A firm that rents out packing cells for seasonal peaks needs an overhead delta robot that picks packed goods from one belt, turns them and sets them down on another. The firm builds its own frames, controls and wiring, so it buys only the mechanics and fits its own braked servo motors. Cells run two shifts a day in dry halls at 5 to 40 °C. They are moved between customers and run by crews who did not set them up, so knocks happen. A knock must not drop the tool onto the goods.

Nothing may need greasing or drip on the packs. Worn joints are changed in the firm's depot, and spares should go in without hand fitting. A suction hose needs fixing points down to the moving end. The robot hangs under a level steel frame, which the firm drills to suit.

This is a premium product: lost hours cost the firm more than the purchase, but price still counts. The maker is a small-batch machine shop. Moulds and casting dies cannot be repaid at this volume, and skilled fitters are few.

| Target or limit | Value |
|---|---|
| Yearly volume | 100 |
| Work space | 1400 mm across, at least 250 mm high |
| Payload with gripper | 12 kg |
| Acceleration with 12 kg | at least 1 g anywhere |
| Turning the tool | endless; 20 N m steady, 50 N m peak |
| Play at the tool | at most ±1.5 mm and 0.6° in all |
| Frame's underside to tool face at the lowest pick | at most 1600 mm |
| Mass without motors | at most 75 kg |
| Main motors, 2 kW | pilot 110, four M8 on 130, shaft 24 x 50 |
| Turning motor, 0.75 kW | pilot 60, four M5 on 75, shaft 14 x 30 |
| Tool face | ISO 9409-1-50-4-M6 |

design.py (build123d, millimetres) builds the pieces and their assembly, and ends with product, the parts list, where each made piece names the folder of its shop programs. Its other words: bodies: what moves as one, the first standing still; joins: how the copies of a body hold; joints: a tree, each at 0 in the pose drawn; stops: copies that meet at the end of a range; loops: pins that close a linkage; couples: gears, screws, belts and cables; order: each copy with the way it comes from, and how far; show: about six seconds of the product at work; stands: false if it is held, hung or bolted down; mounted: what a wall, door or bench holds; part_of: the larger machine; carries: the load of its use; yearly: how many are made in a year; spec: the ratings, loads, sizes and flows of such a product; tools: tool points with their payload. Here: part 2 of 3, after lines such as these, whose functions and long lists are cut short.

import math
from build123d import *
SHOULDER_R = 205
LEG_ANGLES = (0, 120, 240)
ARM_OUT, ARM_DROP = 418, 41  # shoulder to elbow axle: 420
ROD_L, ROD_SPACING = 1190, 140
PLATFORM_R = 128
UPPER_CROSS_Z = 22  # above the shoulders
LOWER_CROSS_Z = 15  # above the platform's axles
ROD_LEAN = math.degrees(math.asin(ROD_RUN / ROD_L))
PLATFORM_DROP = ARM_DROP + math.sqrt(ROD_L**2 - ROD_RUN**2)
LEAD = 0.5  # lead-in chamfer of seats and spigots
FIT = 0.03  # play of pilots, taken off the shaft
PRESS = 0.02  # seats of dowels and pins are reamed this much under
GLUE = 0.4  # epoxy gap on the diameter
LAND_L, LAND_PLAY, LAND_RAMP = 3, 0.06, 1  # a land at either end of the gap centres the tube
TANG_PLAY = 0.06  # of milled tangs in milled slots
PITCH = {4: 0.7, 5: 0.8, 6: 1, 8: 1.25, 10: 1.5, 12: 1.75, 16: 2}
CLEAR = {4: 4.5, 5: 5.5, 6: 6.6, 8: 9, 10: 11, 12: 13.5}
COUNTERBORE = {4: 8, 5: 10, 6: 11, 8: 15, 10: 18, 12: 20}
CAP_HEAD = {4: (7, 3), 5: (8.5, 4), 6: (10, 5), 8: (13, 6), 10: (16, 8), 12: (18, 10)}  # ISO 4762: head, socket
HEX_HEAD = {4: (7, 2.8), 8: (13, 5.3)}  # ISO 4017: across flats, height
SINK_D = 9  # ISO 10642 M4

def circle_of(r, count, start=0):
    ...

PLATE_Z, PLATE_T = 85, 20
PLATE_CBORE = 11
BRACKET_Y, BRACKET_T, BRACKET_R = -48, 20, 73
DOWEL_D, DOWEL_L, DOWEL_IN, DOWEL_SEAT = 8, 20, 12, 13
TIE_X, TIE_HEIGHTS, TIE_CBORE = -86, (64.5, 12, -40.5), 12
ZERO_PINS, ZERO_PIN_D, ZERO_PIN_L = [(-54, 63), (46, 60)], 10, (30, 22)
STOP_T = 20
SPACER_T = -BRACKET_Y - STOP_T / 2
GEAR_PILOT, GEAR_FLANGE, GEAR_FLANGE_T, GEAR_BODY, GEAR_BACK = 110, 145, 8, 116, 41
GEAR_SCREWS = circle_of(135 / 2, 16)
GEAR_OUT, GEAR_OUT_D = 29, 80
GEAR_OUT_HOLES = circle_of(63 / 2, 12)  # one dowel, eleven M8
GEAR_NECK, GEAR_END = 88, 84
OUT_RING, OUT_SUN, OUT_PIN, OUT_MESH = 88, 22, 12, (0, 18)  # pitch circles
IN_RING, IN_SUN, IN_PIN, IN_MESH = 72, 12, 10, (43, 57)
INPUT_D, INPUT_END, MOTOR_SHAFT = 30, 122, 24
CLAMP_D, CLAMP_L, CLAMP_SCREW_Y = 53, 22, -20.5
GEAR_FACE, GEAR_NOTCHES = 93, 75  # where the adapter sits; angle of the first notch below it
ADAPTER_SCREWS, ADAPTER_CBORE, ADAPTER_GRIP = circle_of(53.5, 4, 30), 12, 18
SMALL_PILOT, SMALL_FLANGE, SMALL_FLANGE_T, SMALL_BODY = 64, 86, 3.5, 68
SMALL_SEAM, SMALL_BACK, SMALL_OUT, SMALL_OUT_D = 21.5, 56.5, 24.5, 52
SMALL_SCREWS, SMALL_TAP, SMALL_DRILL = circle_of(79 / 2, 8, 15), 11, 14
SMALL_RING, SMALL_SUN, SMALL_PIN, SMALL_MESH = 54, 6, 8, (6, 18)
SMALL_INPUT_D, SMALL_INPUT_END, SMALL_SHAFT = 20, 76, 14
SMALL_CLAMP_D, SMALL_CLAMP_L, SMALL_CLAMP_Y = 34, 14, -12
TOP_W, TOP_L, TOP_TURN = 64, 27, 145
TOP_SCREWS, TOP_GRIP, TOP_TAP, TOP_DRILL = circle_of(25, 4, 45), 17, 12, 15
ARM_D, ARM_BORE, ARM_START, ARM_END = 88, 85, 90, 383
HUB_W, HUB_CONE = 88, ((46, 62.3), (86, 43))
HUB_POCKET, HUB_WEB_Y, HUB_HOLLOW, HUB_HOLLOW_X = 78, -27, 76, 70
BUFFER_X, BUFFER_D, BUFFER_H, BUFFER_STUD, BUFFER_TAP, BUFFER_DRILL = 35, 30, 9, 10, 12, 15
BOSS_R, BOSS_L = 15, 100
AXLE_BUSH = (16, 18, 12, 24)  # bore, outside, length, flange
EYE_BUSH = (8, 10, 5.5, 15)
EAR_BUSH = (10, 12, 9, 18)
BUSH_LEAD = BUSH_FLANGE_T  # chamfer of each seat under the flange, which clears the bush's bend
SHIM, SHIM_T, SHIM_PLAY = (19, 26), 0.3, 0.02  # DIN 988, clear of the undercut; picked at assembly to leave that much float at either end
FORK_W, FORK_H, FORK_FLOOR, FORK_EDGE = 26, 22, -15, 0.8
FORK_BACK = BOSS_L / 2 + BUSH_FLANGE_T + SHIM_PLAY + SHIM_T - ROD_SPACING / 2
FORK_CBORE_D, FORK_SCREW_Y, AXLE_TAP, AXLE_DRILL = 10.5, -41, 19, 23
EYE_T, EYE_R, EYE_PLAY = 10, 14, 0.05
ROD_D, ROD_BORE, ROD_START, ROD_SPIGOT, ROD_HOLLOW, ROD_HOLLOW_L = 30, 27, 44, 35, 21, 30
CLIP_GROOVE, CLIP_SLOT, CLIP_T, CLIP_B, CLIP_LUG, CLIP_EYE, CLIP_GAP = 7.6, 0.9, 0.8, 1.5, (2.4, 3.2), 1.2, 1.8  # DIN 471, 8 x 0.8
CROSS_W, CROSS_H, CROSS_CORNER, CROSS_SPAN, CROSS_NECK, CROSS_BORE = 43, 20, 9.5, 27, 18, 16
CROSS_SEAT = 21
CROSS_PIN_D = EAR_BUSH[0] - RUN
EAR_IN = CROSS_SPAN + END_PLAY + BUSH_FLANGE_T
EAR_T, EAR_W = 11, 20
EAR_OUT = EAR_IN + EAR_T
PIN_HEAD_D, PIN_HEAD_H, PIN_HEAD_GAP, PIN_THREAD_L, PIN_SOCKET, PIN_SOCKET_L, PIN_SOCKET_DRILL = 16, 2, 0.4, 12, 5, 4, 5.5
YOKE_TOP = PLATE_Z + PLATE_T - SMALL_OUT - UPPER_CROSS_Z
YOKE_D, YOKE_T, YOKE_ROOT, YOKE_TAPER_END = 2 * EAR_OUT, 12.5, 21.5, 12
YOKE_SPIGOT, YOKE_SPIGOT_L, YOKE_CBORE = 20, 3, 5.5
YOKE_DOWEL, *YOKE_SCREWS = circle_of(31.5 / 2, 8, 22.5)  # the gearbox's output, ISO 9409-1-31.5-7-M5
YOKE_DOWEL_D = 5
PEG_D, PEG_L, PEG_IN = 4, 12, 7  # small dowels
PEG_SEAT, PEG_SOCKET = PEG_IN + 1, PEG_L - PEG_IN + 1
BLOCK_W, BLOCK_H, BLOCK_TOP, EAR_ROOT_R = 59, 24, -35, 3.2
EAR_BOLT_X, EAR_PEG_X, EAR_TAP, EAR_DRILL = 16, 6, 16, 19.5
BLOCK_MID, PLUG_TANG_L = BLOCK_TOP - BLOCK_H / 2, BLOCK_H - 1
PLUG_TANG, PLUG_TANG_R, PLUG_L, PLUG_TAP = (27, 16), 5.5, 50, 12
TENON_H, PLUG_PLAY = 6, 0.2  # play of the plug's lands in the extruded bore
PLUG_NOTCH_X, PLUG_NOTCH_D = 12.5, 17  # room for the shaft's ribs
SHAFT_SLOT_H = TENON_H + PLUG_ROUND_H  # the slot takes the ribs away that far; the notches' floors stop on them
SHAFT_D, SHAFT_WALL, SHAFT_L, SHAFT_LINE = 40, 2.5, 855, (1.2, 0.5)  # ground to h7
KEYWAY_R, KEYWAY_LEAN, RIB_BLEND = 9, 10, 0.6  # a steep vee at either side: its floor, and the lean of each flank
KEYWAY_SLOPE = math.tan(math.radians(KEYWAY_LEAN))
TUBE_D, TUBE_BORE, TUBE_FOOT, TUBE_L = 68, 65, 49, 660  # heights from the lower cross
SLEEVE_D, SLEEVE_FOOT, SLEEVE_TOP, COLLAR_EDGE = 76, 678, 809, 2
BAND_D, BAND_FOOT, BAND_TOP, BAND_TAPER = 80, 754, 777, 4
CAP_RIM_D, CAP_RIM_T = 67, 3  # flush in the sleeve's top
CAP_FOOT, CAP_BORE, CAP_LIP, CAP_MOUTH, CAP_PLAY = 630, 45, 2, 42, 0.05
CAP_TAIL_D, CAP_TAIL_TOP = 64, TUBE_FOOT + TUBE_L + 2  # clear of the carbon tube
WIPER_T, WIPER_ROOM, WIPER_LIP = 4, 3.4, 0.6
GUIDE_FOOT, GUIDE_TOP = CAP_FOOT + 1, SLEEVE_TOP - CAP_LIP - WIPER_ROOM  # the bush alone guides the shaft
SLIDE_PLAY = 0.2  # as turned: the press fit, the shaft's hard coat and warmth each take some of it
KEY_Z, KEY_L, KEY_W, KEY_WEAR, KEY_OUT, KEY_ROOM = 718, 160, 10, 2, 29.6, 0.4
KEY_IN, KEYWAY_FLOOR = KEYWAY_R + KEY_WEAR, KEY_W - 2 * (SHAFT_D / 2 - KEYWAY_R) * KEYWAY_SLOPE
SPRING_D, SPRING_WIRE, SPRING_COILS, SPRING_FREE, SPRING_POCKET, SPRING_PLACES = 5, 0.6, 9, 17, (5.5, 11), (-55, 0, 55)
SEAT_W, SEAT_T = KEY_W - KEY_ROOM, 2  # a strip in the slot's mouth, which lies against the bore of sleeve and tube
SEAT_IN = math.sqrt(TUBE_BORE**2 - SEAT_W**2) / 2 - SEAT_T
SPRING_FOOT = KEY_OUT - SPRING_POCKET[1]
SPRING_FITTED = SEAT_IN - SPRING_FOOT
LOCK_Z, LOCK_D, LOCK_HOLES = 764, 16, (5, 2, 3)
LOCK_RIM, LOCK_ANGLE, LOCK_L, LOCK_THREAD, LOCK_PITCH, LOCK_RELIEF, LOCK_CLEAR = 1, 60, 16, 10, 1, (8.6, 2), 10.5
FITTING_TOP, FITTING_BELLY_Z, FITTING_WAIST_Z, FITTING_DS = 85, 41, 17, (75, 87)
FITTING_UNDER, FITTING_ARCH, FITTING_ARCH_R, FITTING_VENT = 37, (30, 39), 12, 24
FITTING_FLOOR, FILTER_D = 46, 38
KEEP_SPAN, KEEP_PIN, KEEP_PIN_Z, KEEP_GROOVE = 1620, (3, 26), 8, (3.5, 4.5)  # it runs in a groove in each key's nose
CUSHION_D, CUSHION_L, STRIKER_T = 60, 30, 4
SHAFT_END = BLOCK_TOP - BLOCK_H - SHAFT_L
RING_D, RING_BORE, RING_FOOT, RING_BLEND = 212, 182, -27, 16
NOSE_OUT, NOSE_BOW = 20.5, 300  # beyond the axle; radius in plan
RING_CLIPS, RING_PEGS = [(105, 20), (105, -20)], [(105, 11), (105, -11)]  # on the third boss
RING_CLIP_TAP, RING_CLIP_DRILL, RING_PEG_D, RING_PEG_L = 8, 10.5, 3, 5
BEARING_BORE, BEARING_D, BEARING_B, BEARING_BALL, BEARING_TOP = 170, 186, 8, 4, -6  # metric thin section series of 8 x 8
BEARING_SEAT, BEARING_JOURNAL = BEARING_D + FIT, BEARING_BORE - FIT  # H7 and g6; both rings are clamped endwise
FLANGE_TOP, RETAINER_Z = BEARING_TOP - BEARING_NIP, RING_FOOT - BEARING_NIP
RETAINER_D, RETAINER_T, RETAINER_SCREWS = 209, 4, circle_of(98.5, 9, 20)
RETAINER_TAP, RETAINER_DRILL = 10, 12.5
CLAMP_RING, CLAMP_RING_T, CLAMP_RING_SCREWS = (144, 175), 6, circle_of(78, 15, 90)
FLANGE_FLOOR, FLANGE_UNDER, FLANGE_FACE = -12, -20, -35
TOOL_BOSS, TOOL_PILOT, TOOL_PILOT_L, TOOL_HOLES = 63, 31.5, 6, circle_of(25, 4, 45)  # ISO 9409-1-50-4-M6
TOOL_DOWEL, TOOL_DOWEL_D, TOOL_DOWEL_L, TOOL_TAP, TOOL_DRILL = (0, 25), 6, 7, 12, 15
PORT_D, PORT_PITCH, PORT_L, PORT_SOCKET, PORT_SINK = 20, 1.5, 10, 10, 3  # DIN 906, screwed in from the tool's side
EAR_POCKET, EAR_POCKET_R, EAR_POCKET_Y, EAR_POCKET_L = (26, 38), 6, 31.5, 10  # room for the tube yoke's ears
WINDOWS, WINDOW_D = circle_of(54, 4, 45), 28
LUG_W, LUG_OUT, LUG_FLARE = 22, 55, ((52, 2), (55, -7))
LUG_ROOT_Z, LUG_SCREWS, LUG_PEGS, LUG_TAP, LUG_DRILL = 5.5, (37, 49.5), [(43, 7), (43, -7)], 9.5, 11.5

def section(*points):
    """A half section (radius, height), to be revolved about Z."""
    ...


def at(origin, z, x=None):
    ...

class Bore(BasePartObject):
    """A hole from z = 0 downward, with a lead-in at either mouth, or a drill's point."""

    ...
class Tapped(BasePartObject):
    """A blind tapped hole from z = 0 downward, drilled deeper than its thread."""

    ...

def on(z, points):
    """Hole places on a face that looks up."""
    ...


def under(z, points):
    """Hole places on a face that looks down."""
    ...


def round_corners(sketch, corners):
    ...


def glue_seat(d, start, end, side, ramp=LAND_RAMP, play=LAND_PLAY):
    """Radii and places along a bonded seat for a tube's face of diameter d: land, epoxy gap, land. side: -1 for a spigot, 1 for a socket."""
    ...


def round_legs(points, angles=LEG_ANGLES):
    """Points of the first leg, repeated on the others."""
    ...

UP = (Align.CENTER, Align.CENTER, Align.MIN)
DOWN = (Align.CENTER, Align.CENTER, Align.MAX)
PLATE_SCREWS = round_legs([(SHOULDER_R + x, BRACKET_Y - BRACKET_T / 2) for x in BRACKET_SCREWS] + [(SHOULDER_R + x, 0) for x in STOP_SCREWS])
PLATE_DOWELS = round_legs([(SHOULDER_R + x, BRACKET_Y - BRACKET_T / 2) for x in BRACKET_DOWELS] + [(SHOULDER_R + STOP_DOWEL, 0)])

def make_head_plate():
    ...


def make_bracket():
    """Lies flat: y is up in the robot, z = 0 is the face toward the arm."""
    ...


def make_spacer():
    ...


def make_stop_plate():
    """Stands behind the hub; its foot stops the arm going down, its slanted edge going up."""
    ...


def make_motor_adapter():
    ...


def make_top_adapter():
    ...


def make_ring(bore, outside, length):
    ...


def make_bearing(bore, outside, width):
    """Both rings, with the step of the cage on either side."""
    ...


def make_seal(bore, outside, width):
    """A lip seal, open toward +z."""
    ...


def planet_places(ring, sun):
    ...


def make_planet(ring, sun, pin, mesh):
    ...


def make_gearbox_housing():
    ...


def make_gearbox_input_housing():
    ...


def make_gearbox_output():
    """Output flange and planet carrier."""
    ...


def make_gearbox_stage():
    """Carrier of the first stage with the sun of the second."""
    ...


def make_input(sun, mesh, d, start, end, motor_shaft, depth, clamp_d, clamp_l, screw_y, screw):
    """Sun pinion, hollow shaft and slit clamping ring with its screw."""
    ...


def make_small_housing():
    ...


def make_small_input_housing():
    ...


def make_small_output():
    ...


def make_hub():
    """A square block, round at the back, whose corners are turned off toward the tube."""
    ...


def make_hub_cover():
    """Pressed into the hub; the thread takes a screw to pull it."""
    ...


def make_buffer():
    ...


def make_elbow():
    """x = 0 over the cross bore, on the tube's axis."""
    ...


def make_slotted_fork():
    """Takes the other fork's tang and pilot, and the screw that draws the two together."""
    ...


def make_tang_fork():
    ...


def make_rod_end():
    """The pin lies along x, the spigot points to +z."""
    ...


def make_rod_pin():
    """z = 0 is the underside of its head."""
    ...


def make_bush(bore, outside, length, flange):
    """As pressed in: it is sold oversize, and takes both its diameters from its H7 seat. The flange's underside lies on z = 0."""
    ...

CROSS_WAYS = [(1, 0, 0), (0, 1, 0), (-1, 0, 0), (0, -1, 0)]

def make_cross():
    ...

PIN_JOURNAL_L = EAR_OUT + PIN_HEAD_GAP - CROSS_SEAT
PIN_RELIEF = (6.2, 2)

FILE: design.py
def make_cross_pin():
    """A shoulder screw; z = 0 is the shoulder, which seats in the cross."""
    r, head, top = CROSS_PIN_D / 2, PIN_HEAD_D / 2, PIN_JOURNAL_L + PIN_HEAD_H
    with BuildPart() as pin:
        revolve(section((0, -PIN_THREAD_L), (3.2, -PIN_THREAD_L), (4, 0.8 - PIN_THREAD_L), (4, -PIN_RELIEF[1]), (PIN_RELIEF[0] / 2, -PIN_RELIEF[1]), (PIN_RELIEF[0] / 2, 0),
                        (r - 0.3, 0), (r, 0.3), (r, PIN_JOURNAL_L), (head, PIN_JOURNAL_L), (head, top - LEAD), (head - LEAD, top), (0, top)), Axis.Z)
        with on(top, [(0, 0)]):
            Bore(PIN_SOCKET, PIN_SOCKET_DRILL, point=True)
        with BuildSketch(Plane.XY.offset(top)):
            RegularPolygon(PIN_SOCKET / 2 + FIT, 6, major_radius=False)
        extrude(amount=-PIN_SOCKET_L, mode=Mode.SUBTRACT)
    return pin.part


def make_drive_yoke():
    """On the axis 4 gearbox; its ears stand at +-x."""
    root, spigot, top = YOKE_TOP - YOKE_T, (YOKE_SPIGOT - FIT) / 2, YOKE_TOP + YOKE_SPIGOT_L
    with BuildPart() as yoke:
        revolve(section((0, -EAR_W), (YOKE_D / 2, -EAR_W), (YOKE_D / 2, YOKE_TOP - 1), (YOKE_D / 2 - 1, YOKE_TOP), (spigot, YOKE_TOP), (spigot, top - LEAD), (spigot - LEAD, top), (0, top)), Axis.Z)
        with BuildSketch(Plane.YZ):
            Circle(EAR_W / 2)
            Rectangle(EAR_W, root, align=(Align.CENTER, Align.MIN))
            with Locations((0, root)):
                Rectangle(2 * YOKE_D, 2 * YOKE_T, align=(Align.CENTER, Align.MIN))
        extrude(amount=YOKE_D, both=True, mode=Mode.INTERSECT)
        with BuildSketch(Plane.XZ):
            Polygon((EAR_IN, -EAR_W), (EAR_IN, YOKE_TAPER_END), (YOKE_ROOT, root), (-YOKE_ROOT, root), (-EAR_IN, YOKE_TAPER_END), (-EAR_IN, -EAR_W), align=None)
        extrude(amount=EAR_W, both=True, mode=Mode.SUBTRACT)
        with under(root, YOKE_SCREWS):
            Bore(CLEAR[5], YOKE_T)
            Bore(COUNTERBORE[5], YOKE_CBORE)
        with on(YOKE_TOP, [YOKE_DOWEL]):
            Bore(YOKE_DOWEL_D - PRESS, PEG_SEAT, point=True)
        with Locations(*[at((s * EAR_IN, 0, 0), (-s, 0, 0)) for s in (1, -1)]):
            Bore(EAR_BUSH[1], 2 * EAR_T, BUSH_LEAD)
    return yoke.part


def make_ear_plate():
    """Lies flat: the pin is at the origin, z = 0 is the face on the block."""
    with BuildPart() as plate:
        with BuildSketch() as side:
            Circle(EAR_W / 2)
            Rectangle(EAR_W, -BLOCK_TOP, align=(Align.CENTER, Align.MAX))
            with Locations((0, BLOCK_MID)):
                Rectangle(BLOCK_W, BLOCK_H)
            round_corners(side, [((s * EAR_W / 2, BLOCK_TOP), EAR_ROOT_R) for s in (1, -1)])
        extrude(amount=EAR_T)
        with under(0, [(0, 0)]):
            Bore(EAR_BUSH[1], EAR_T, BUSH_LEAD)
        with under(0, [(s * EAR_BOLT_X, BLOCK_MID) for s in (1, -1)]):
            Bore(CLEAR[8], EAR_T)
        with under(0, [(s * EAR_PEG_X, BLOCK_MID) for s in (1, -1)]):
            Bore(PEG_D, PEG_SOCKET, point=True)
    return plate.part


def make_yoke_block():
    with BuildPart() as block:
        Box(BLOCK_W, 2 * EAR_IN, BLOCK_H)
        with BuildSketch():
            RectangleRounded(*PLUG_TANG, PLUG_TANG_R)
        extrude(amount=BLOCK_H, both=True, mode=Mode.SUBTRACT)
        chamfer(block.faces().sort_by(Axis.Z)[0].inner_wires()[0].edges(), LEAD)
        with Locations(*[at((s * EAR_BOLT_X, e * EAR_IN, 0), (0, e, 0)) for s in (1, -1) for e in (1, -1)]):
            Tapped(8, EAR_TAP, EAR_DRILL)
        with Locations(*[at((s * EAR_PEG_X, e * EAR_IN, 0), (0, e, 0)) for s in (1, -1) for e in (1, -1)]):
            Bore(PEG_D - PRESS, PEG_SEAT, point=True)
        with Locations(at((BLOCK_W / 2, 0, 0), (1, 0, 0))):
            Bore(CLEAR[8], BLOCK_W)
    return block.part


PLUG_SEAT = glue_seat(SHAFT_D - 2 * SHAFT_WALL, -TENON_H, 1 - PLUG_L, -1, play=PLUG_PLAY)


def make_shaft_plug():
    """Bonded into the shaft, in whose slot its tenon lies; z = 0 is the shaft's end."""
    land, flats = PLUG_SEAT[0][0], PLUG_TANG[1] - TANG_PLAY
    with BuildPart() as plug:
        revolve(section((0, -TENON_H), *PLUG_SEAT, (land - 1, -PLUG_L), (0, -PLUG_L)), Axis.Z)
        with BuildSketch():
            Circle(SHAFT_D / 2)
            Rectangle(2 * SHAFT_D, flats, mode=Mode.INTERSECT)
        extrude(amount=-TENON_H)
        with BuildSketch():
            RectangleRounded(PLUG_TANG[0] - TANG_PLAY, flats, PLUG_TANG_R)
        extrude(amount=PLUG_TANG_L)
        chamfer(plug.edges().group_by(Axis.Z)[-1], LEAD)
        with under(-PLUG_L, circle_of(PLUG_NOTCH_X, 2)):
            Bore(PLUG_NOTCH_D, PLUG_L - SHAFT_SLOT_H)
        with Locations(*[at((s * PLUG_TANG[0] / 2, 0, BLOCK_H / 2), (s, 0, 0)) for s in (1, -1)]):
            Tapped(8, PLUG_TAP, PLUG_TANG[0])
    return plug.part


# ================================================================ telescope
def vee(floor, width, height):
    """The keyway's section toward +x, from a floor of that width."""
    flank = [(floor, width / 2), (floor + height, width / 2 + height * KEYWAY_SLOPE)]
    return [(x, -y) for x, y in flank] + flank[::-1]


def keyed_circle(r, inset=0, stock=0):
    """A circle with a keyway at either side. inset moves its floor and flanks into the shaft; stock stands on its flanks."""
    across = math.hypot(1, KEYWAY_SLOPE)
    with BuildSketch() as sketch:
        Circle(r)
        with PolarLocations(0, 2):
            Polygon(*vee(KEYWAY_R - inset, KEYWAY_FLOOR + 2 * (inset * (across - KEYWAY_SLOPE) - stock * across), r), align=None, mode=Mode.SUBTRACT)
    return sketch.sketch


def shaft_section(stock=0):
    outside, inside = keyed_circle(SHAFT_D / 2 + stock, stock=stock), keyed_circle(SHAFT_D / 2 - SHAFT_WALL, SHAFT_WALL)
    w, deep = SHAFT_LINE
    with BuildSketch() as profile:
        add(outside)
        add(inside, mode=Mode.SUBTRACT)
        fillet(profile.face().inner_wires()[0].vertices(), RIB_BLEND)
        with PolarLocations(SHAFT_D / 2, 2, 90):
            Polygon((-deep, 0), (deep, -w), (deep, w), align=None, mode=Mode.SUBTRACT)
    return profile.sketch


def make_inner_shaft():
    """z = 0 is its lower end."""
    profile = shaft_section()
    with BuildPart() as shaft:
        extrude(profile, amount=SHAFT_L)
        with Locations((0, 0, SHAFT_L)):
            Box(2 * SHAFT_D, PLUG_TANG[1], SHAFT_SLOT_H, align=DOWN, mode=Mode.SUBTRACT)
        with Locations(at((SHAFT_D, 0, KEEP_PIN_Z), (1, 0, 0))):
            Bore(KEEP_PIN[0] - PRESS, 2 * SHAFT_D)
    return shaft.part


def make_striker():
    """Lies on the push-in buffer, and spreads the push of the shaft's end over it."""
    with BuildPart() as striker:
        Cylinder(CUSHION_D / 2, STRIKER_T, align=UP)
        Cylinder(FITTING_VENT / 2, STRIKER_T, align=UP, mode=Mode.SUBTRACT)
    return striker.part


LOCK_WAYS, KEY_WAYS = [(0, -1, 0), (0, 1, 0)], [(1, 0, 0), (-1, 0, 0)]
KEY_H, KEY_NOSE = KEY_OUT - KEY_IN, KEYWAY_FLOOR + 2 * KEY_WEAR * KEYWAY_SLOPE


def key_slot(z=0, room=0):
    """The keys' slot through guide bush and collar cap, its middle at that height."""
    with BuildSketch(Plane.YZ) as slot:
        with Locations((0, z)):
            SlotOverall(KEY_L + room, KEY_W + room, rotation=90)
    return slot.sketch


def make_guide_bush():
    """Pressed into the collar cap; z = 0 is the keys' middle."""
    r, bore, foot, top = (CAP_BORE + FIT) / 2, (SHAFT_D + SLIDE_PLAY) / 2, GUIDE_FOOT - KEY_Z, GUIDE_TOP - KEY_Z
    slot = key_slot(room=KEY_ROOM)
    with BuildPart() as bush:
        revolve(section((bore + LEAD, foot), (r - LEAD, foot), (r, foot + LEAD), (r, top - LEAD), (r - LEAD, top), (bore + LEAD, top), (bore, top - LEAD), (bore, foot + LEAD)), Axis.Z)
        extrude(slot, amount=TUBE_D, both=True, mode=Mode.SUBTRACT)
    return bush.part


def keep_groove():
    """The keeper pin's groove, open at the key's lower end."""
    end = KEY_Z - (KEEP_SPAN + SHAFT_END + KEEP_PIN_Z + KEEP_PIN[0] / 2)
    length = KEY_L / 2 + KEY_W - end
    with BuildSketch() as groove:
        with Locations((end + length / 2, 0)):
            SlotOverall(length, KEEP_GROOVE[0])
    return groove.sketch


def make_guide_key():
    """Slides in the cap's slot; z = 0 is its nose, +x its lower end, and its back holds the springs."""
    groove = keep_groove()
    with BuildPart() as key:
        with BuildSketch():
            SlotOverall(KEY_L - 2 * TANG_PLAY, KEY_W - TANG_PLAY)
        extrude(amount=KEY_H)
        with BuildSketch(Plane.YZ):
            Polygon(*vee(0, KEY_NOSE, 2 * KEY_H), align=None, rotation=90)
        extrude(amount=KEY_L, both=True, mode=Mode.INTERSECT)
        extrude(groove, amount=KEEP_GROOVE[1], mode=Mode.SUBTRACT)
        with on(KEY_H, [(x, 0) for x in SPRING_PLACES]):
            Bore(*SPRING_POCKET)
    return key.part


def make_key_spring():
    with BuildPart() as spring:
        Cylinder(SPRING_D / 2, SPRING_FITTED, align=UP)
        Cylinder(SPRING_D / 2 - SPRING_WIRE, SPRING_FITTED, align=UP, mode=Mode.SUBTRACT)
    return spring.part


def make_spring_seat():
    with BuildPart() as seat:
        with BuildSketch():
            SlotOverall(KEY_L - 2 * KEY_ROOM, SEAT_W)
        extrude(amount=SEAT_T)
    return seat.part


def make_wiper():
    """Felt, as cut: the shaft and the guide bush squeeze it."""
    lip = keyed_circle(SHAFT_D / 2 - WIPER_LIP, WIPER_LIP)
    with BuildPart() as wiper:
        with BuildSketch():
            Circle(CAP_BORE / 2)
            add(lip, mode=Mode.SUBTRACT)
        extrude(amount=WIPER_T)
    return wiper.part


def make_vent_filter():
    """Felt over the tube yoke's vent: the telescope breathes through it, and its wear stays inside."""
    with BuildPart() as felt:
        Cylinder(FILTER_D / 2, WIPER_T, align=UP)
    return felt.part


LOCK_SLOPE = math.tan(math.radians(LOCK_ANGLE / 2))
LOCK_SINK_D = LOCK_D + 2 * LOCK_RIM * LOCK_SLOPE  # of the conical seat, on the band
LOCK_NECK_Z = -LOCK_RIM - (LOCK_D - LOCK_THREAD) / 2 / LOCK_SLOPE
SLEEVE_SEAT = glue_seat(TUBE_D, SLEEVE_FOOT + LEAD - LOCK_Z, TUBE_FOOT + TUBE_L - LOCK_Z, 1)
FITTING_SEAT = glue_seat(TUBE_D, FITTING_TOP - LEAD, TUBE_FOOT, 1)


def make_collar_sleeve():
    """Bonded on the tube's top; z = 0 is the height of the locking plugs."""
    foot, step, brow, top, floor = (z - LOCK_Z for z in (SLEEVE_FOOT, BAND_FOOT, BAND_TOP, SLEEVE_TOP, TUBE_FOOT + TUBE_L))
    r, band, bore, socket = SLEEVE_D / 2, BAND_D / 2, TUBE_BORE / 2, (TUBE_D + LAND_PLAY) / 2
    rim, ledge = (CAP_RIM_D + KEY_ROOM) / 2, top - CAP_RIM_T
    with BuildPart() as sleeve:
        revolve(section((socket + LEAD, foot), (r - COLLAR_EDGE, foot), (r, foot + COLLAR_EDGE), (r, step), (band, step + COLLAR_EDGE), (band, brow - BAND_TAPER), (r, brow),
                        (r, top - COLLAR_EDGE), (r - COLLAR_EDGE, top), (rim, top), (rim, ledge), (bore + LEAD, ledge), (bore, ledge - LEAD), (bore, floor), *SLEEVE_SEAT[::-1]), Axis.Z)
        with Locations(*[at(Vector(way) * band, way) for way in LOCK_WAYS]):
            Bore(LOCK_CLEAR, band)
            Cone(LOCK_CLEAR / 2, LOCK_SINK_D / 2, (LOCK_SINK_D - LOCK_CLEAR) / 2 / LOCK_SLOPE, align=DOWN, mode=Mode.SUBTRACT)
    return sleeve.part


def make_collar_cap():
    """Holds wiper, guide bush and keys; its spigot goes into the sleeve. z = 0 is the height of the locking plugs."""
    foot, waist, step, top = (z - LOCK_Z for z in (CAP_FOOT, CAP_TAIL_TOP, SLEEVE_TOP - CAP_RIM_T, SLEEVE_TOP))
    r, spigot, tail, bore, slot = CAP_RIM_D / 2, (TUBE_BORE - CAP_PLAY) / 2, CAP_TAIL_D / 2, CAP_BORE / 2, key_slot(KEY_Z - LOCK_Z)
    with BuildPart() as cap:
        revolve(section((bore + LEAD, foot), (tail - LEAD, foot), (tail, foot + LEAD), (tail, waist), (spigot, waist + 1), (spigot, step), (r, step), (r, top - LEAD),
                        (r - LEAD, top), (CAP_MOUTH / 2, top), (CAP_MOUTH / 2, top - CAP_LIP), (bore, top - CAP_LIP), (bore, foot + LEAD)), Axis.Z)
        extrude(slot, amount=TUBE_D, both=True, mode=Mode.SUBTRACT)
        with Locations(at((0, r, 0), (0, 1, 0))):
            Bore(LOCK_THREAD, 2 * r)
    return cap.part


def make_locking_plug():
    """Screws into the cap; its cone wedges into the sleeve and draws the two together. z = 0 is its face."""
    r, stud, neck, relief = LOCK_D / 2, LOCK_THREAD / 2, LOCK_RELIEF[0] / 2, LOCK_NECK_Z - LOCK_RELIEF[1]
    with BuildPart() as plug:
        revolve(section((0, -LOCK_L), (stud - 0.7, -LOCK_L), (stud, 0.7 - LOCK_L), (stud, relief), (neck, relief), (neck, LOCK_NECK_Z), (stud, LOCK_NECK_Z),
                        (r, -LOCK_RIM), (r, 0), (0, 0)), Axis.Z)
        with on(0, circle_of(LOCK_HOLES[0], 2)):
            Bore(*LOCK_HOLES[1:], point=True)
    return plug.part


def tube_yoke_side():
    """The arch under the socket and one ear, seen along the ears' pin."""
    ear, wide = EAR_W / 2, FITTING_DS[1] / 2 + 1
    flank = [(ear, 0), (ear, FITTING_ARCH[0]), (wide, FITTING_ARCH[1]), (wide, FITTING_TOP)]
    with BuildSketch(Plane.XZ) as side:
        Circle(ear)
        Polygon(*flank, *[(-x, z) for x, z in flank[::-1]], align=None)
        round_corners(side, [((s * ear, FITTING_ARCH[0]), FITTING_ARCH_R) for s in (1, -1)])
    return side.sketch


def make_tube_yoke():
    """Bonded on the tube's foot; its ears stand at +-y."""
    socket, recess, side = (TUBE_D + LAND_PLAY) / 2, (CUSHION_D + GLUE) / 2, tube_yoke_side()
    with BuildPart() as yoke:
        revolve(section((0, -EAR_W), (EAR_OUT, -EAR_W), (EAR_OUT, FITTING_WAIST_Z), (FITTING_DS[1] / 2, FITTING_BELLY_Z), (FITTING_DS[0] / 2, FITTING_TOP),
                        (socket + LEAD, FITTING_TOP), *FITTING_SEAT, (recess, TUBE_FOOT), (recess, FITTING_FLOOR), (0, FITTING_FLOOR)), Axis.Z)
        extrude(side, amount=FITTING_DS[1], both=True, mode=Mode.INTERSECT)
        with Locations((0, 0, FITTING_UNDER)):
            Box(2 * FITTING_DS[1], 2 * EAR_IN, FITTING_TOP, align=DOWN, mode=Mode.SUBTRACT)
        with on(FITTING_FLOOR, [(0, 0)]):
            Bore(FITTING_VENT, FITTING_FLOOR - FITTING_UNDER)
        with Locations(*[at((0, s * EAR_IN, 0), (0, -s, 0)) for s in (1, -1)]):
            Bore(EAR_BUSH[1], 2 * EAR_T, BUSH_LEAD)
    return yoke.part

# ================================================================ platform
def make_nose():
    """The outer side of a boss: half round, and bowed out toward its middle."""
    with BuildPart() as nose:
        with BuildSketch(Plane.XZ):
            with Locations((NOSE_OUT - BOSS_R, 0)):
                Circle(BOSS_R)
                Rectangle(2 * BOSS_R, 2 * BOSS_R, align=(Align.MAX, Align.CENTER))
        revolve(axis=Axis((NOSE_OUT - NOSE_BOW, 0, 0), (0, 0, 1)))
        Box(BOSS_L, BOSS_L, BOSS_L, align=(Align.MIN, Align.CENTER, Align.CENTER), mode=Mode.INTERSECT)
    return nose.part


def make_platform():
    nose, root = make_nose(), math.sqrt(RING_D**2 - BOSS_L**2) / 2
    with BuildPart() as platform:
        with BuildSketch() as plan:
            Circle(RING_D / 2)
            with PolarLocations(PLATFORM_R / 2, len(LEG_ANGLES)):
                Rectangle(PLATFORM_R, BOSS_L)
            round_corners(plan, [(p, RING_BLEND) for p in round_legs([(root, BOSS_L / 2), (root, -BOSS_L / 2)])])
        extrude(amount=BOSS_R, both=True)
        Cylinder(RING_D / 2, -RING_FOOT, align=DOWN)
        with PolarLocations(PLATFORM_R, len(LEG_ANGLES)):
            add(nose)
        with on(BOSS_R, [(0, 0)]):
            Bore(RING_BORE, BOSS_R - RING_FOOT, LEAD)
        with under(RING_FOOT, [(0, 0)]):
            Bore(BEARING_SEAT, BEARING_TOP - RING_FOOT, LEAD)
        with under(RING_FOOT, RETAINER_SCREWS):
            Tapped(4, RETAINER_TAP, RETAINER_DRILL)
        with on(BOSS_R, round_legs(RING_CLIPS, LEG_ANGLES[2:])):
            Tapped(4, RING_CLIP_TAP, RING_CLIP_DRILL)
        with on(BOSS_R, round_legs(RING_PEGS, LEG_ANGLES[2:])):
            Bore(RING_PEG_D, RING_PEG_L, point=True)
        with Locations(*[Rot(0, 0, a) * at((PLATFORM_R, BOSS_L / 2, 0), (0, 1, 0)) for a in LEG_ANGLES]):
            Bore(AXLE_BUSH[1], BOSS_L, BUSH_LEAD, BUSH_LEAD)
    return platform.part


SINK = (SINK_D - CLEAR[4]) / 2


def make_retainer():
    """Presses the bearing's outer ring up against the platform's shoulder; z = 0 is the top of its rim."""
    bore, collar, top = RING_BORE / 2 - 0.5, BEARING_D / 2 - 0.05, BEARING_TOP - BEARING_B - RETAINER_Z
    with BuildPart() as retainer:
        revolve(section((bore, -RETAINER_T), (RETAINER_D / 2, -RETAINER_T), (RETAINER_D / 2, 0), (collar, 0), (collar, top - LEAD), (collar - LEAD, top), (bore, top)), Axis.Z)
        with under(-RETAINER_T, RETAINER_SCREWS):
            Bore(CLEAR[4], RETAINER_T, SINK)
    return retainer.part


def make_clamp_ring():
    with BuildPart() as ring:
        Cylinder(CLAMP_RING[1] / 2, CLAMP_RING_T, align=UP)
        Cylinder(CLAMP_RING[0] / 2, CLAMP_RING_T, align=UP, mode=Mode.SUBTRACT)
        chamfer(ring.edges().group_by(Axis.Z)[-1], LEAD)
        with on(CLAMP_RING_T, CLAMP_RING_SCREWS):
            Bore(CLEAR[4], CLAMP_RING_T, SINK)
    return ring.part


FLANGE_LUG_SCREWS = [(s * x, 0) for s in (1, -1) for x in LUG_SCREWS]
FLANGE_LUG_PEGS = [(s * x, y) for s in (1, -1) for x, y in LUG_PEGS]


def make_tool_flange():
    seat, shoulder, dish, foot = BEARING_JOURNAL / 2, CLAMP_RING[1] / 2, CLAMP_RING[0] / 2, BEARING_TOP - BEARING_B
    with BuildPart() as flange:
        revolve(section((0, FLANGE_FACE), (TOOL_BOSS / 2 - 1, FLANGE_FACE), (TOOL_BOSS / 2, FLANGE_FACE + 1), (TOOL_BOSS / 2, FLANGE_UNDER), (shoulder, FLANGE_UNDER), (shoulder, foot),
                        (seat, foot), (seat, FLANGE_TOP - LEAD), (seat - LEAD, FLANGE_TOP), (dish, FLANGE_TOP), (dish, FLANGE_FLOOR), (0, FLANGE_FLOOR)), Axis.Z)
        with under(FLANGE_FACE, [(0, 0)]):
            Bore(TOOL_PILOT, TOOL_PILOT_L, LEAD)
        with under(FLANGE_FACE, TOOL_HOLES):
            Tapped(6, TOOL_TAP, TOOL_DRILL)
        with under(FLANGE_FACE, [TOOL_DOWEL]):
            Bore(TOOL_DOWEL_D, TOOL_DOWEL_L, LEAD, point=True)
        with on(FLANGE_FLOOR, [(0, 0)]):
            Bore(PORT_D, FLANGE_FLOOR - FLANGE_FACE)
        with BuildSketch(Plane.XY.offset(FLANGE_FLOOR)):
            Rectangle(EAR_POCKET[0], 2 * EAR_POCKET_Y)
        extrude(amount=-PORT_SINK, mode=Mode.SUBTRACT)
        with BuildSketch(Plane.XY.offset(FLANGE_FLOOR)):
            with Locations((0, EAR_POCKET_Y), (0, -EAR_POCKET_Y)):
                RectangleRounded(*EAR_POCKET, EAR_POCKET_R)
        extrude(amount=-EAR_POCKET_L, mode=Mode.SUBTRACT)
        with on(FLANGE_FLOOR, WINDOWS):
            Bore(WINDOW_D, FLANGE_FLOOR - FLANGE_UNDER)
        with on(FLANGE_FLOOR, FLANGE_LUG_SCREWS):
            Bore(CLEAR[5], FLANGE_FLOOR - FLANGE_UNDER)
        with on(FLANGE_FLOOR, FLANGE_LUG_PEGS):
            Bore(PEG_D, FLANGE_FLOOR - FLANGE_UNDER)
        with on(FLANGE_TOP, CLAMP_RING_SCREWS):
            Bore(4, FLANGE_TOP - FLANGE_UNDER)
    return flange.part


def tool_lug_side():
    top = LOWER_CROSS_Z + LUG_W / 2
    with BuildSketch(Plane.XZ) as side:
        Polygon((EAR_IN, FLANGE_FLOOR), (LUG_OUT, FLANGE_FLOOR), *LUG_FLARE[::-1], (EAR_OUT, LUG_ROOT_Z), (EAR_OUT, top), (EAR_IN, top), align=None)
        round_corners(side, [((EAR_OUT, LUG_ROOT_Z), EAR_ROOT_R)])
    return side.sketch


def tool_lug_front():
    with BuildSketch(Plane.YZ) as front:
        with Locations((0, LOWER_CROSS_Z)):
            Circle(LUG_W / 2)
            Rectangle(LUG_W, LOWER_CROSS_Z - FLANGE_FLOOR, align=(Align.CENTER, Align.MAX))
    return front.sketch


def make_tool_lug():
    """One ear of the lower joint, standing on the tool flange at +x."""
    side, front = tool_lug_side(), tool_lug_front()
    with BuildPart() as lug:
        extrude(side, amount=LUG_W, both=True)
        extrude(front, amount=2 * LUG_OUT, both=True, mode=Mode.INTERSECT)
        with Locations(at((EAR_IN, 0, LOWER_CROSS_Z), (-1, 0, 0))):
            Bore(EAR_BUSH[1], EAR_T, BUSH_LEAD)
        with under(FLANGE_FLOOR, [(x, 0) for x in LUG_SCREWS]):
            Tapped(5, LUG_TAP, LUG_DRILL)
        with under(FLANGE_FLOOR, LUG_PEGS):
            Bore(PEG_D - PRESS, PEG_SEAT, point=True)
    return lug.part


def make_tool_bearing(outer):
    """One ring of the four-point bearing."""
    pitch, gap = (BEARING_BORE + BEARING_D) / 2, 0.5
    bore, outside = (pitch + gap, BEARING_D) if outer else (BEARING_BORE, pitch - gap)
    with BuildPart() as ring:
        Cylinder(outside / 2, BEARING_B, align=UP)
        Cylinder(bore / 2, BEARING_B, align=UP, mode=Mode.SUBTRACT)
        chamfer(ring.edges().filter_by(GeomType.CIRCLE).group_by(SortBy.RADIUS)[-1 if outer else 0], 0.4)
        with Locations((0, 0, BEARING_B / 2)):
            Torus(pitch / 2, BEARING_BALL / 2 + FIT * outer, mode=Mode.SUBTRACT if outer else Mode.ADD)
    return ring.part


# ================================================================ fasteners, bought
def make_screw(d, length, head, socket):
    """head: its half section, from the shank outward and back to the axis."""
    with BuildPart() as screw:
        revolve(section((0, -length), (d / 2 - 0.4, -length), (d / 2, 0.4 - length), *head), Axis.Z)
        with BuildSketch(Plane.XY.offset(head[-1][1])):
            RegularPolygon(socket / 2, 6, major_radius=False)
        extrude(amount=-0.6 * socket, mode=Mode.SUBTRACT)
    return screw.part


def make_cap_screw(d, length):
    r = CAP_HEAD[d][0] / 2
    return make_screw(d, length, [(d / 2, 0), (r, 0), (r, 0.9 * d), (r - 0.1 * d, d), (0, d)], CAP_HEAD[d][1])


def make_sunk_screw(length):
    return make_screw(4, length, [(2, -2.48), (4.48, 0), (0, 0)], 2.5)


def make_circlip():
    """As it sits in its groove, the gap toward -y."""
    inner, (wide, high) = CLIP_GROOVE / 2, CLIP_LUG
    across = (CLIP_GAP + wide) / 2
    down = math.sqrt((inner + high - CLIP_EYE) ** 2 - across**2)
    with BuildPart() as clip:
        with BuildSketch() as flat:
            with Locations((0, 0.2 * CLIP_B)):
                Circle(inner + 0.8 * CLIP_B)
            with Locations((-across, -0.6 * inner), (across, -0.6 * inner)):
                Rectangle(wide, inner + high, align=(Align.CENTER, Align.MAX))
            Circle(inner + high, mode=Mode.INTERSECT)
            Circle(inner, mode=Mode.SUBTRACT)
            Rectangle(CLIP_GAP, inner + 2 * high, align=(Align.CENTER, Align.MAX), mode=Mode.SUBTRACT)
            fillet(flat.vertices(), 0.15 * CLIP_B)
            with Locations((-across, -down), (across, -down)):
                Circle(CLIP_EYE / 2, mode=Mode.SUBTRACT)
        extrude(amount=CLIP_T)
    return clip.part


def make_port_plug():
    """z = 0 is its socket end; the thread tapers 1 in 16."""
    with BuildPart() as plug:
        Cone((PORT_D - PORT_L / 16) / 2, PORT_D / 2, PORT_L, align=DOWN)
        chamfer(plug.edges().filter_by(GeomType.CIRCLE), 0.6 * PORT_PITCH)
        with BuildSketch():
            RegularPolygon(PORT_SOCKET / 2, 6, major_radius=False)
        extrude(amount=-PORT_L / 2, mode=Mode.SUBTRACT)
    return plug.part


def make_hex_bolt(d, length):
    flats, height = HEX_HEAD[d][0] / 2, HEX_HEAD[d][1]
    with BuildPart() as bolt:
        with BuildSketch():
            RegularPolygon(flats, 6, major_radius=False)
        extrude(amount=height)
        revolve(section((0, 0), (1.2 * flats, 0), (1.2 * flats, height - 0.13 * flats), (0.97 * flats, height), (0, height)), Axis.Z, mode=Mode.INTERSECT)
        revolve(section((0, 0), (d / 2, 0), (d / 2, 0.4 - length), (d / 2 - 0.4, -length), (0, -length)), Axis.Z)
    return bolt.part


def make_dowel(d, length):
    with BuildPart() as dowel:
        Cylinder(d / 2, length, align=UP)
        chamfer(dowel.edges().filter_by(GeomType.CIRCLE), d / 10)
    return dowel.part


# ================================================================ places
def spots(points, z, down=False):
    return [Pos(x, y, z) * Rot(180 * down, 0, 0) for x, y in points]


BASE = Pos(0, 0, PLATFORM_DROP - FLANGE_FACE)
PLATE = BASE * Pos(0, 0, PLATE_Z)
SMALL_GEAR = PLATE * Pos(0, 0, PLATE_T)
TOP = SMALL_GEAR * Rot(0, 0, TOP_TURN)
LEGS = [BASE * Rot(0, 0, a) for a in LEG_ANGLES]
SHOULDERS = [leg * Pos(SHOULDER_R, 0, 0) for leg in LEGS]
UPRIGHT = Rot(90, 0, 0)  # stands a flat piece up, with its z toward the gearbox
BRACKETS = [s * Pos(0, BRACKET_Y, 0) * UPRIGHT for s in SHOULDERS]
GEARS = [b * Pos(0, 0, BRACKET_T) for b in BRACKETS]
ELBOW_AXLES = [s * Pos(ARM_OUT, 0, -ARM_DROP) * Rot(0, ROD_LEAN, 0) for s in SHOULDERS]
WRIST_AXLES = [a * Pos(0, 0, -ROD_L) for a in ELBOW_AXLES]
AXLES = ELBOW_AXLES + WRIST_AXLES
SIDES = [Rot(0, 0, a) for a in (0, 180)]
FORKS = [a * side * Pos(0, ROD_SPACING / 2, 0) for a in AXLES for side in SIDES]  # six at the elbows, six at the platform
RODS = FORKS[6:]
EYES = [f * Rot(0, 180, 0) for f in FORKS[:6]] + RODS
ALONG_X, ALONG_Y = Rot(0, 90, 0), Rot(-90, 0, 0)
PINS = [a * Pos(-FORK_W / 2, s * ROD_SPACING / 2, 0) * ALONG_X for a in AXLES for s in (1, -1)]
UPPER = BASE * Pos(0, 0, UPPER_CROSS_Z)
PLATFORM = BASE * Pos(0, 0, -PLATFORM_DROP)
LOWER = PLATFORM * Pos(0, 0, LOWER_CROSS_Z)
EAR_PLATES = [UPPER * side * Pos(0, -EAR_IN, 0) * UPRIGHT for side in SIDES]
TRUNNIONS = [cross * at((0, 0, 0), way, (0, 0, 1)) for cross in (UPPER, LOWER) for way in CROSS_WAYS]

if __name__ == "__main__":
    bracket, spacer, stop_plate, motor_adapter = make_bracket(), make_spacer(), make_stop_plate(), make_motor_adapter()
    housing, input_housing, output, stage = make_gearbox_housing(), make_gearbox_input_housing(), make_gearbox_output(), make_gearbox_stage()
    gear_input = make_input(IN_SUN, IN_MESH, INPUT_D, 62, INPUT_END, MOTOR_SHAFT, 44, CLAMP_D, CLAMP_L, CLAMP_SCREW_Y, 6)
    small_input = make_input(SMALL_SUN, SMALL_MESH, SMALL_INPUT_D, 24, SMALL_INPUT_END, SMALL_SHAFT, 26, SMALL_CLAMP_D, SMALL_CLAMP_L, SMALL_CLAMP_Y, 4)
    out_planet, in_planet = make_planet(OUT_RING, OUT_SUN, OUT_PIN, OUT_MESH), make_planet(IN_RING, IN_SUN, IN_PIN, IN_MESH)
    small_planet = make_planet(SMALL_RING, SMALL_SUN, SMALL_PIN, SMALL_MESH)
    front_bearing, rear_bearing, input_bearing = make_bearing(80, 100, 10), make_bearing(70, 90, 10), make_bearing(30, 55, 13)
    output_seal, input_seal, small_bearing = make_seal(80, 100, 7), make_seal(30, 47, 7), make_bearing(40, 52, 7)
    hub, hub_cover, buffer, elbow = make_hub(), make_hub_cover(), make_buffer(), make_elbow()
    arm_tube, rod_tube = make_ring(ARM_BORE, ARM_D, ARM_END - ARM_START), make_ring(ROD_BORE, ROD_D, ROD_L - 2 * ROD_START)
    slotted_fork, tang_fork, rod_end, rod_pin = make_slotted_fork(), make_tang_fork(), make_rod_end(), make_rod_pin()
    axle_bush, eye_bush, ear_bush = make_bush(*AXLE_BUSH), make_bush(*EYE_BUSH), make_bush(*EAR_BUSH)
    cross, cross_pin, ear_plate, tool_lug = make_cross(), make_cross_pin(), make_ear_plate(), make_tool_lug()
    guide_key, key_spring, spring_seat, locking_plug = make_guide_key(), make_key_spring(), make_spring_seat(), make_locking_plug()
    shim = make_ring(*SHIM, SHIM_T)
    m4x25, m5x16, m5x20, m6x30, m6x35 = make_cap_screw(4, 25), make_cap_screw(5, 16), make_cap_screw(5, 20), make_cap_screw(6, 30), make_cap_screw(6, 35)
    m8x25, m10x30, m12x65 = make_cap_screw(8, 25), make_cap_screw(10, 30), make_cap_screw(12, 65)
    hex_m4, hex_m8 = make_hex_bolt(4, 12), make_hex_bolt(8, 25)
    sunk_m4x12, sunk_m4x16, circlip = make_sunk_screw(12), make_sunk_screw(16), make_circlip()
    dowel, peg = make_dowel(DOWEL_D, DOWEL_L), make_dowel(PEG_D, PEG_L)
    long_pin, short_pin = (make_dowel(ZERO_PIN_D, length) for length in ZERO_PIN_L)
    assembly = Compound(children=[
        PLATE * make_head_plate(),  # Head plate-1
        *[b * bracket for b in BRACKETS],  # Bracket
        *[b * Pos(TIE_X, TIE_HEIGHTS[1], -SPACER_T) * spacer for b in BRACKETS],  # Spacer
        *[s * Pos(0, STOP_T / 2, 0) * UPRIGHT * stop_plate for s in SHOULDERS],  # Stop plate
        *[PLATE * p * m10x30 for p in spots(PLATE_SCREWS, PLATE_T - PLATE_CBORE)],  # Plate screw
        *[PLATE * p * dowel for p in spots(PLATE_DOWELS, -DOWEL_IN)],  # Plate dowel
        *[b * Pos(TIE_X, h, BRACKET_T - TIE_CBORE) * m12x65 for b in BRACKETS for h in TIE_HEIGHTS],  # Tie screw
        *[b * Pos(*ZERO_PINS[0], BRACKET_T - ZERO_PIN_L[0]) * long_pin for b in BRACKETS],  # Long zeroing pin
        *[b * Pos(*ZERO_PINS[1], BRACKET_T - ZERO_PIN_L[1]) * short_pin for b in BRACKETS],  # Short zeroing pin
        *[g * housing for g in GEARS],  # Gearbox housing
        *[g * input_housing for g in GEARS],  # Gearbox input housing
        *[g * output for g in GEARS],  # Gearbox output
        *[g * stage for g in GEARS],  # Gearbox first stage
        *[g * gear_input for g in GEARS],  # Gearbox input
        *[g * p * out_planet for g in GEARS for p in spots(planet_places(OUT_RING, OUT_SUN), OUT_MESH[0])],  # Gearbox output planet
        *[g * p * in_planet for g in GEARS for p in spots(planet_places(IN_RING, IN_SUN), IN_MESH[0])],  # Gearbox input planet
        *[g * Pos(0, 0, -12) * front_bearing for g in GEARS],  # Gearbox front bearing
        *[g * Pos(0, 0, 22) * rear_bearing for g in GEARS],  # Gearbox rear bearing
        *[g * Pos(0, 0, 64) * input_bearing for g in GEARS],  # Gearbox input bearing
        *[g * Pos(0, 0, -BRACKET_T) * output_seal for g in GEARS],  # Gearbox output seal
        *[g * Pos(0, 0, GEAR_END) * Rot(180, 0, 0) * input_seal for g in GEARS],  # Gearbox input seal
        *[g * p * m5x20 for g in GEARS for p in spots(GEAR_SCREWS, GEAR_FLANGE_T)],  # Gearbox screw
        *[g * Pos(0, 0, GEAR_FACE) * motor_adapter for g in GEARS],  # Motor adapter
        *[g * p * m6x30 for g in GEARS for p in spots(ADAPTER_SCREWS, GEAR_FACE + ADAPTER_GRIP)],  # Adapter screw
        SMALL_GEAR * make_small_housing(),  # Small gearbox housing-1
        TOP * make_small_input_housing(),  # Small gearbox input housing-1
        SMALL_GEAR * make_small_output(),  # Small gearbox output-1
        TOP * small_input,  # Small gearbox input-1
        *[SMALL_GEAR * p * small_planet for p in spots(planet_places(SMALL_RING, SMALL_SUN), SMALL_MESH[0])],  # Small gearbox planet
        *[SMALL_GEAR * Pos(0, 0, z) * small_bearing for z in (-13.5, -6)],  # Small gearbox output bearing
        SMALL_GEAR * Pos(0, 0, 36) * make_bearing(20, 32, 7),  # Small gearbox input bearing-1
        SMALL_GEAR * Pos(0, 0, -19) * make_seal(40, 52, 5),  # Small gearbox output seal-1
        SMALL_GEAR * Pos(0, 0, 50) * Rot(180, 0, 0) * make_seal(20, 32, 6),  # Small gearbox input seal-1
        *[SMALL_GEAR * p * hex_m4 for p in spots(SMALL_SCREWS, SMALL_FLANGE_T)],  # Small gearbox screw
        TOP * Pos(0, 0, SMALL_BACK) * make_top_adapter(),  # Top adapter-1
        *[TOP * p * m4x25 for p in spots(TOP_SCREWS, SMALL_BACK + TOP_GRIP)],  # Top adapter screw
        *[s * hub for s in SHOULDERS],  # Hub
        *[g * Pos(*GEAR_OUT_HOLES[0], -DOWEL_L / 2 - GEAR_OUT) * dowel for g in GEARS],  # Hub dowel
        *[s * Pos(x, HUB_WEB_Y, z) * ALONG_Y * m8x25 for s in SHOULDERS for x, z in GEAR_OUT_HOLES[1:]],  # Hub screw
        *[s * Pos(0, HUB_W / 2, 0) * ALONG_Y * hub_cover for s in SHOULDERS],  # Hub cover
        *[s * Rot(a, 0, 0) * Pos(BUFFER_X, 0, HUB_W / 2) * buffer for s in SHOULDERS for a in (0, 180)],  # Buffer
        *[s * Pos(ARM_START, 0, 0) * ALONG_X * arm_tube for s in SHOULDERS],  # Arm tube
        *[s * Pos(ARM_OUT, 0, 0) * elbow for s in SHOULDERS],  # Elbow
        *[a * side * Pos(0, BOSS_L / 2, 0) * ALONG_Y * axle_bush for a in AXLES for side in SIDES],  # Axle bush
        *[f * tang_fork for f in FORKS[::2]],  # Tang fork
        *[f * slotted_fork for f in FORKS[1::2]],  # Slotted fork
        *[f * Pos(0, FORK_BACK - SHIM_T, 0) * ALONG_Y * shim for f in FORKS],  # Axle shim
        *[f * Pos(0, FORK_SCREW_Y, 0) * ALONG_Y * m6x35 for f in FORKS[1::2]],  # Fork screw
        *[p * rod_pin for p in PINS],  # Rod pin
        *[p * Pos(0, 0, FORK_W + (CLIP_SLOT - CLIP_T) / 2) * Rot(0, 0, 135) * circlip for p in PINS],  # Pin circlip
        *[e * rod_end for e in EYES],  # Rod end
        *[e * side * Pos(EYE_T / 2, 0, 0) * ALONG_X * eye_bush for e in EYES for side in SIDES],  # Eye bush
        *[r * Pos(0, 0, ROD_START) * rod_tube for r in RODS],  # Rod tube
        UPPER * make_drive_yoke(),  # Drive yoke-1
        *[UPPER * p * m5x16 for p in spots(YOKE_SCREWS, YOKE_TOP - YOKE_T + YOKE_CBORE, True)],  # Yoke screw
        UPPER * Pos(*YOKE_DOWEL, YOKE_TOP - PEG_IN) * make_dowel(YOKE_DOWEL_D, PEG_L),  # Yoke dowel-1
        *[c * cross for c in (UPPER, LOWER)],  # Cross
        *[t * Pos(0, 0, CROSS_SEAT) * cross_pin for t in TRUNNIONS],  # Cross pin
        *[t * Pos(0, 0, EAR_IN) * Rot(180, 0, 0) * ear_bush for t in TRUNNIONS],  # Ear bush
        *[e * ear_plate for e in EAR_PLATES],  # Ear plate
        *[e * Pos(s * EAR_BOLT_X, BLOCK_MID, EAR_T) * Rot(0, 0, 30) * hex_m8 for e in EAR_PLATES for s in (1, -1)],  # Ear bolt
        *[e * Pos(s * EAR_PEG_X, BLOCK_MID, -PEG_IN) * peg for e in EAR_PLATES for s in (1, -1)],  # Ear dowel
        UPPER * Pos(0, 0, BLOCK_MID) * make_yoke_block(),  # Yoke block-1
        *[UPPER * side * Pos(BLOCK_W / 2, 0, BLOCK_MID) * ALONG_X * hex_m8 for side in SIDES],  # Tang bolt
        UPPER * Pos(0, 0, BLOCK_TOP - BLOCK_H) * make_shaft_plug(),  # Shaft plug-1
        UPPER * Pos(0, 0, SHAFT_END) * make_inner_shaft(),  # Inner shaft-1
        UPPER * Pos(-KEEP_PIN[1] / 2, 0, SHAFT_END + KEEP_PIN_Z) * ALONG_X * make_dowel(*KEEP_PIN),  # Keeper pin-1
        LOWER * Pos(0, 0, FITTING_FLOOR) * make_ring(SHAFT_D, CUSHION_D, CUSHION_L),  # Push-in buffer-1
        LOWER * Pos(0, 0, FITTING_FLOOR + CUSHION_L) * make_striker(),  # Striker-1
        LOWER * Pos(0, 0, FITTING_FLOOR) * make_vent_filter(),  # Vent filter-1
        LOWER * Pos(0, 0, KEY_Z) * make_guide_bush(),  # Guide bush-1
        *[LOWER * side * Pos(KEY_IN, 0, KEY_Z) * ALONG_X * guide_key for side in SIDES],  # Guide key
        *[LOWER * side * Pos(SPRING_FOOT, 0, KEY_Z + z) * ALONG_X * key_spring for side in SIDES for z in SPRING_PLACES],  # Key spring
        *[LOWER * side * Pos(SEAT_IN, 0, KEY_Z) * ALONG_X * spring_seat for side in SIDES],  # Spring seat
        LOWER * Pos(0, 0, SLEEVE_TOP - CAP_LIP - WIPER_T) * make_wiper(),  # Wiper-1
        LOWER * Pos(0, 0, LOCK_Z) * make_collar_cap(),  # Collar cap-1
        LOWER * Pos(0, 0, LOCK_Z) * make_collar_sleeve(),  # Collar sleeve-1
        *[LOWER * side * Pos(0, -BAND_D / 2, LOCK_Z) * UPRIGHT * locking_plug for side in SIDES],  # Locking plug
        LOWER * Pos(0, 0, TUBE_FOOT) * make_ring(TUBE_BORE, TUBE_D, TUBE_L),  # Telescope tube-1
        LOWER * make_tube_yoke(),  # Tube yoke-1
        PLATFORM * make_platform(),  # Platform-1
        PLATFORM * Pos(0, 0, BEARING_TOP - BEARING_B) * make_tool_bearing(True),  # Tool bearing outer ring-1
        PLATFORM * Pos(0, 0, BEARING_TOP - BEARING_B) * make_tool_bearing(False),  # Tool bearing inner ring-1
        PLATFORM * Pos(0, 0, RETAINER_Z) * make_retainer(),  # Retainer-1
        *[PLATFORM * p * sunk_m4x12 for p in spots(RETAINER_SCREWS, RETAINER_Z - RETAINER_T, True)],  # Retainer screw
        PLATFORM * make_tool_flange(),  # Tool flange-1
        PLATFORM * Pos(0, 0, BEARING_TOP) * make_clamp_ring(),  # Clamp ring-1
        *[PLATFORM * p * sunk_m4x16 for p in spots(CLAMP_RING_SCREWS, BEARING_TOP + CLAMP_RING_T)],  # Clamp ring screw
        *[PLATFORM * side * tool_lug for side in SIDES],  # Tool lug
        *[PLATFORM * p * m5x16 for p in spots(FLANGE_LUG_SCREWS, FLANGE_UNDER, True)],  # Lug screw
        *[PLATFORM * p * peg for p in spots(FLANGE_LUG_PEGS, FLANGE_FLOOR + PEG_IN - PEG_L)],  # Lug dowel
        PLATFORM * Pos(0, 0, FLANGE_FLOOR - PORT_SINK - PORT_L) * Rot(180, 0, 0) * make_port_plug(),  # Port plug-1
    ])


# ================================================================ product
def c(name, first=1, last=None):
    """The copies first to last of a piece."""
    return [f"{name}-{k}" for k in range(first, (last or first) + 1)]


def nth(name, k, count):
    """The k-th set of count copies."""
    return c(name, (k - 1) * count + 1, k * count)


def where(place, x=0, y=0, z=0):
    return [round(v, 4) for v in (place * Pos(x, y, z)).position]


def way(place, x=0, y=0, z=0):
    return [round(v, 7) for v in (place * Pos(x, y, z)).position - place.position]


def made(name, material, finish, *threads):
    return {name: {"folder": name.lower().replace(" ", "_"), "material": material, "finish": finish, **({"threads": list(threads)} if threads else {})}}


def thread(d, start, end, male=False, pitch=None):
    return {"male": male, "d": d, "pitch": pitch or PITCH[d], "from": list(start), "to": list(end)}


def tapped(d, points, z0, z1):
    return [thread(d, (x, y, z0), (x, y, z1)) for x, y in points]


def part_of(unit, grams, finish="ground steel", material="steel", **more):
    return {"bought": unit, "material": material, "finish": finish, "grams": grams, **more}

def carbon(outside, bore, length):
    grams = round(math.pi / 4 * (outside**2 - bore**2) * length * 1.55e-3)
    return {"bought": f"roll-wrapped carbon fibre tube {outside} x {bore} x {length}, twill face, ends ground square and to size", "material": "carbon fibre epoxy",
            "finish": "#4b4c46 plastic", "grams": grams}


def cushion():
    grams = round(math.pi / 4 * (CUSHION_D**2 - SHAFT_D**2) * CUSHION_L * 0.55e-3)
    return part_of(f"cellular polyurethane buffer spring {CUSHION_D} x {SHAFT_D} x {CUSHION_L}, 0.55 g/cm3", grams, "#d8c070 plastic", "polyurethane")


AL, AL_HARD, POM, STEEL = "aluminium 6061-T6", "aluminium 7075-T6", "acetal (POM)", "alloy steel 42CrMo4"
SILVER, BRIGHT, BLACK, RED, BLUE = "#bdbbc6 anodised aluminium", "#cbcbcb anodised aluminium", "#1e1e1e anodised aluminium", "#b00808 anodised aluminium", "#8a8ae6 zinc steel"
GEARBOX = "two-stage flange planetary gearbox, size 110, ratio 35, 3 arcmin, 150 N m rated, 400 N m peak, 625 N m at an emergency stop"
SMALL_GEARBOX = "flange planetary gearbox, size 64, ratio 10, 4 arcmin, 22 N m rated, 50 N m peak, angular contact output bearings for 4.3 kN axial"
TOOL_BEARING = "thin section bearing 170 x 186 x 8, four-point, sealed"
LINED = "mild steel strip with sintered bronze and PTFE lining"

# All screws, cross pins, plugs and studs are set with medium threadlocker.
pieces = {
    **made("Head plate", AL, SILVER), **made("Bracket", AL, SILVER), **made("Spacer", AL, SILVER), **made("Stop plate", AL, SILVER),
    **made("Motor adapter", AL, BRIGHT), **made("Top adapter", AL, "#9c9c9c anodised aluminium"),
    **made("Hub", AL, BRIGHT), **made("Hub cover", AL, BRIGHT), **made("Elbow", AL, BRIGHT),
    **made("Tang fork", STEEL, "#85858c zinc steel"), **made("Slotted fork", STEEL, "#85858c zinc steel"),
    **made("Rod end", AL_HARD, BLACK), **made("Rod pin", STEEL, BLUE),
    **made("Drive yoke", AL, SILVER), **made("Ear plate", AL, SILVER), **made("Yoke block", AL, SILVER),
    **made("Cross", STEEL, "#8c8c88 zinc steel", *[thread(8, Vector(w) * CROSS_SEAT, Vector(w) * CROSS_BORE / 2) for w in CROSS_WAYS]),
    **made("Cross pin", STEEL, BLUE, thread(8, (0, 0, -PIN_RELIEF[1]), (0, 0, -PIN_THREAD_L), True)),
    **made("Shaft plug", AL_HARD, BRIGHT), **made("Inner shaft", "aluminium 6063-T6", "#c4c3be anodised aluminium"),
    **made("Striker", AL, BRIGHT),
    **made("Guide bush", POM, "white plastic"),  # the bearing grade with 20 % PTFE
    **made("Guide key", "phenolic laminate", "#4a4038 plastic"),  # the fine-weave bearing grade with PTFE, which grows with warmth as aluminium does
    **made("Key spring", "stainless steel 304", "stainless steel"), **made("Spring seat", POM, "white plastic"),
    **made("Wiper", "felt", "grey felt"), **made("Vent filter", "felt", "grey felt"), **made("Collar sleeve", AL, BLACK),
    **made("Collar cap", AL, "#9c9c9c anodised aluminium", *[thread(LOCK_THREAD, Vector(w) * TUBE_BORE / 2, Vector(w) * CAP_BORE / 2, pitch=LOCK_PITCH) for w in LOCK_WAYS]),
    **made("Locking plug", "stainless steel 303", "stainless steel", thread(LOCK_THREAD, (0, 0, LOCK_NECK_Z - LOCK_RELIEF[1]), (0, 0, -LOCK_L), True, LOCK_PITCH)),
    **made("Tube yoke", AL, BLACK), **made("Platform", AL, RED), **made("Retainer", AL, RED), **made("Clamp ring", AL, RED), **made("Tool flange", AL, RED),
    **made("Tool lug", "stainless steel 303", "stainless steel"),
    "Gearbox housing": part_of(GEARBOX, 3500, "#3a3a3a paint"),
    "Gearbox input housing": part_of(GEARBOX, 640, BRIGHT, "aluminium", threads=tapped(6, ADAPTER_SCREWS, GEAR_FACE, GEAR_FACE - 14)),
    "Gearbox output": part_of(GEARBOX, 1550, "blackened steel", threads=tapped(8, GEAR_OUT_HOLES[1:], -GEAR_OUT, 16 - GEAR_OUT)),
    "Gearbox first stage": part_of(GEARBOX, 340), "Gearbox input": part_of(GEARBOX, 430, "#808080 steel"),
    "Gearbox output planet": part_of(GEARBOX, 105), "Gearbox input planet": part_of(GEARBOX, 68),
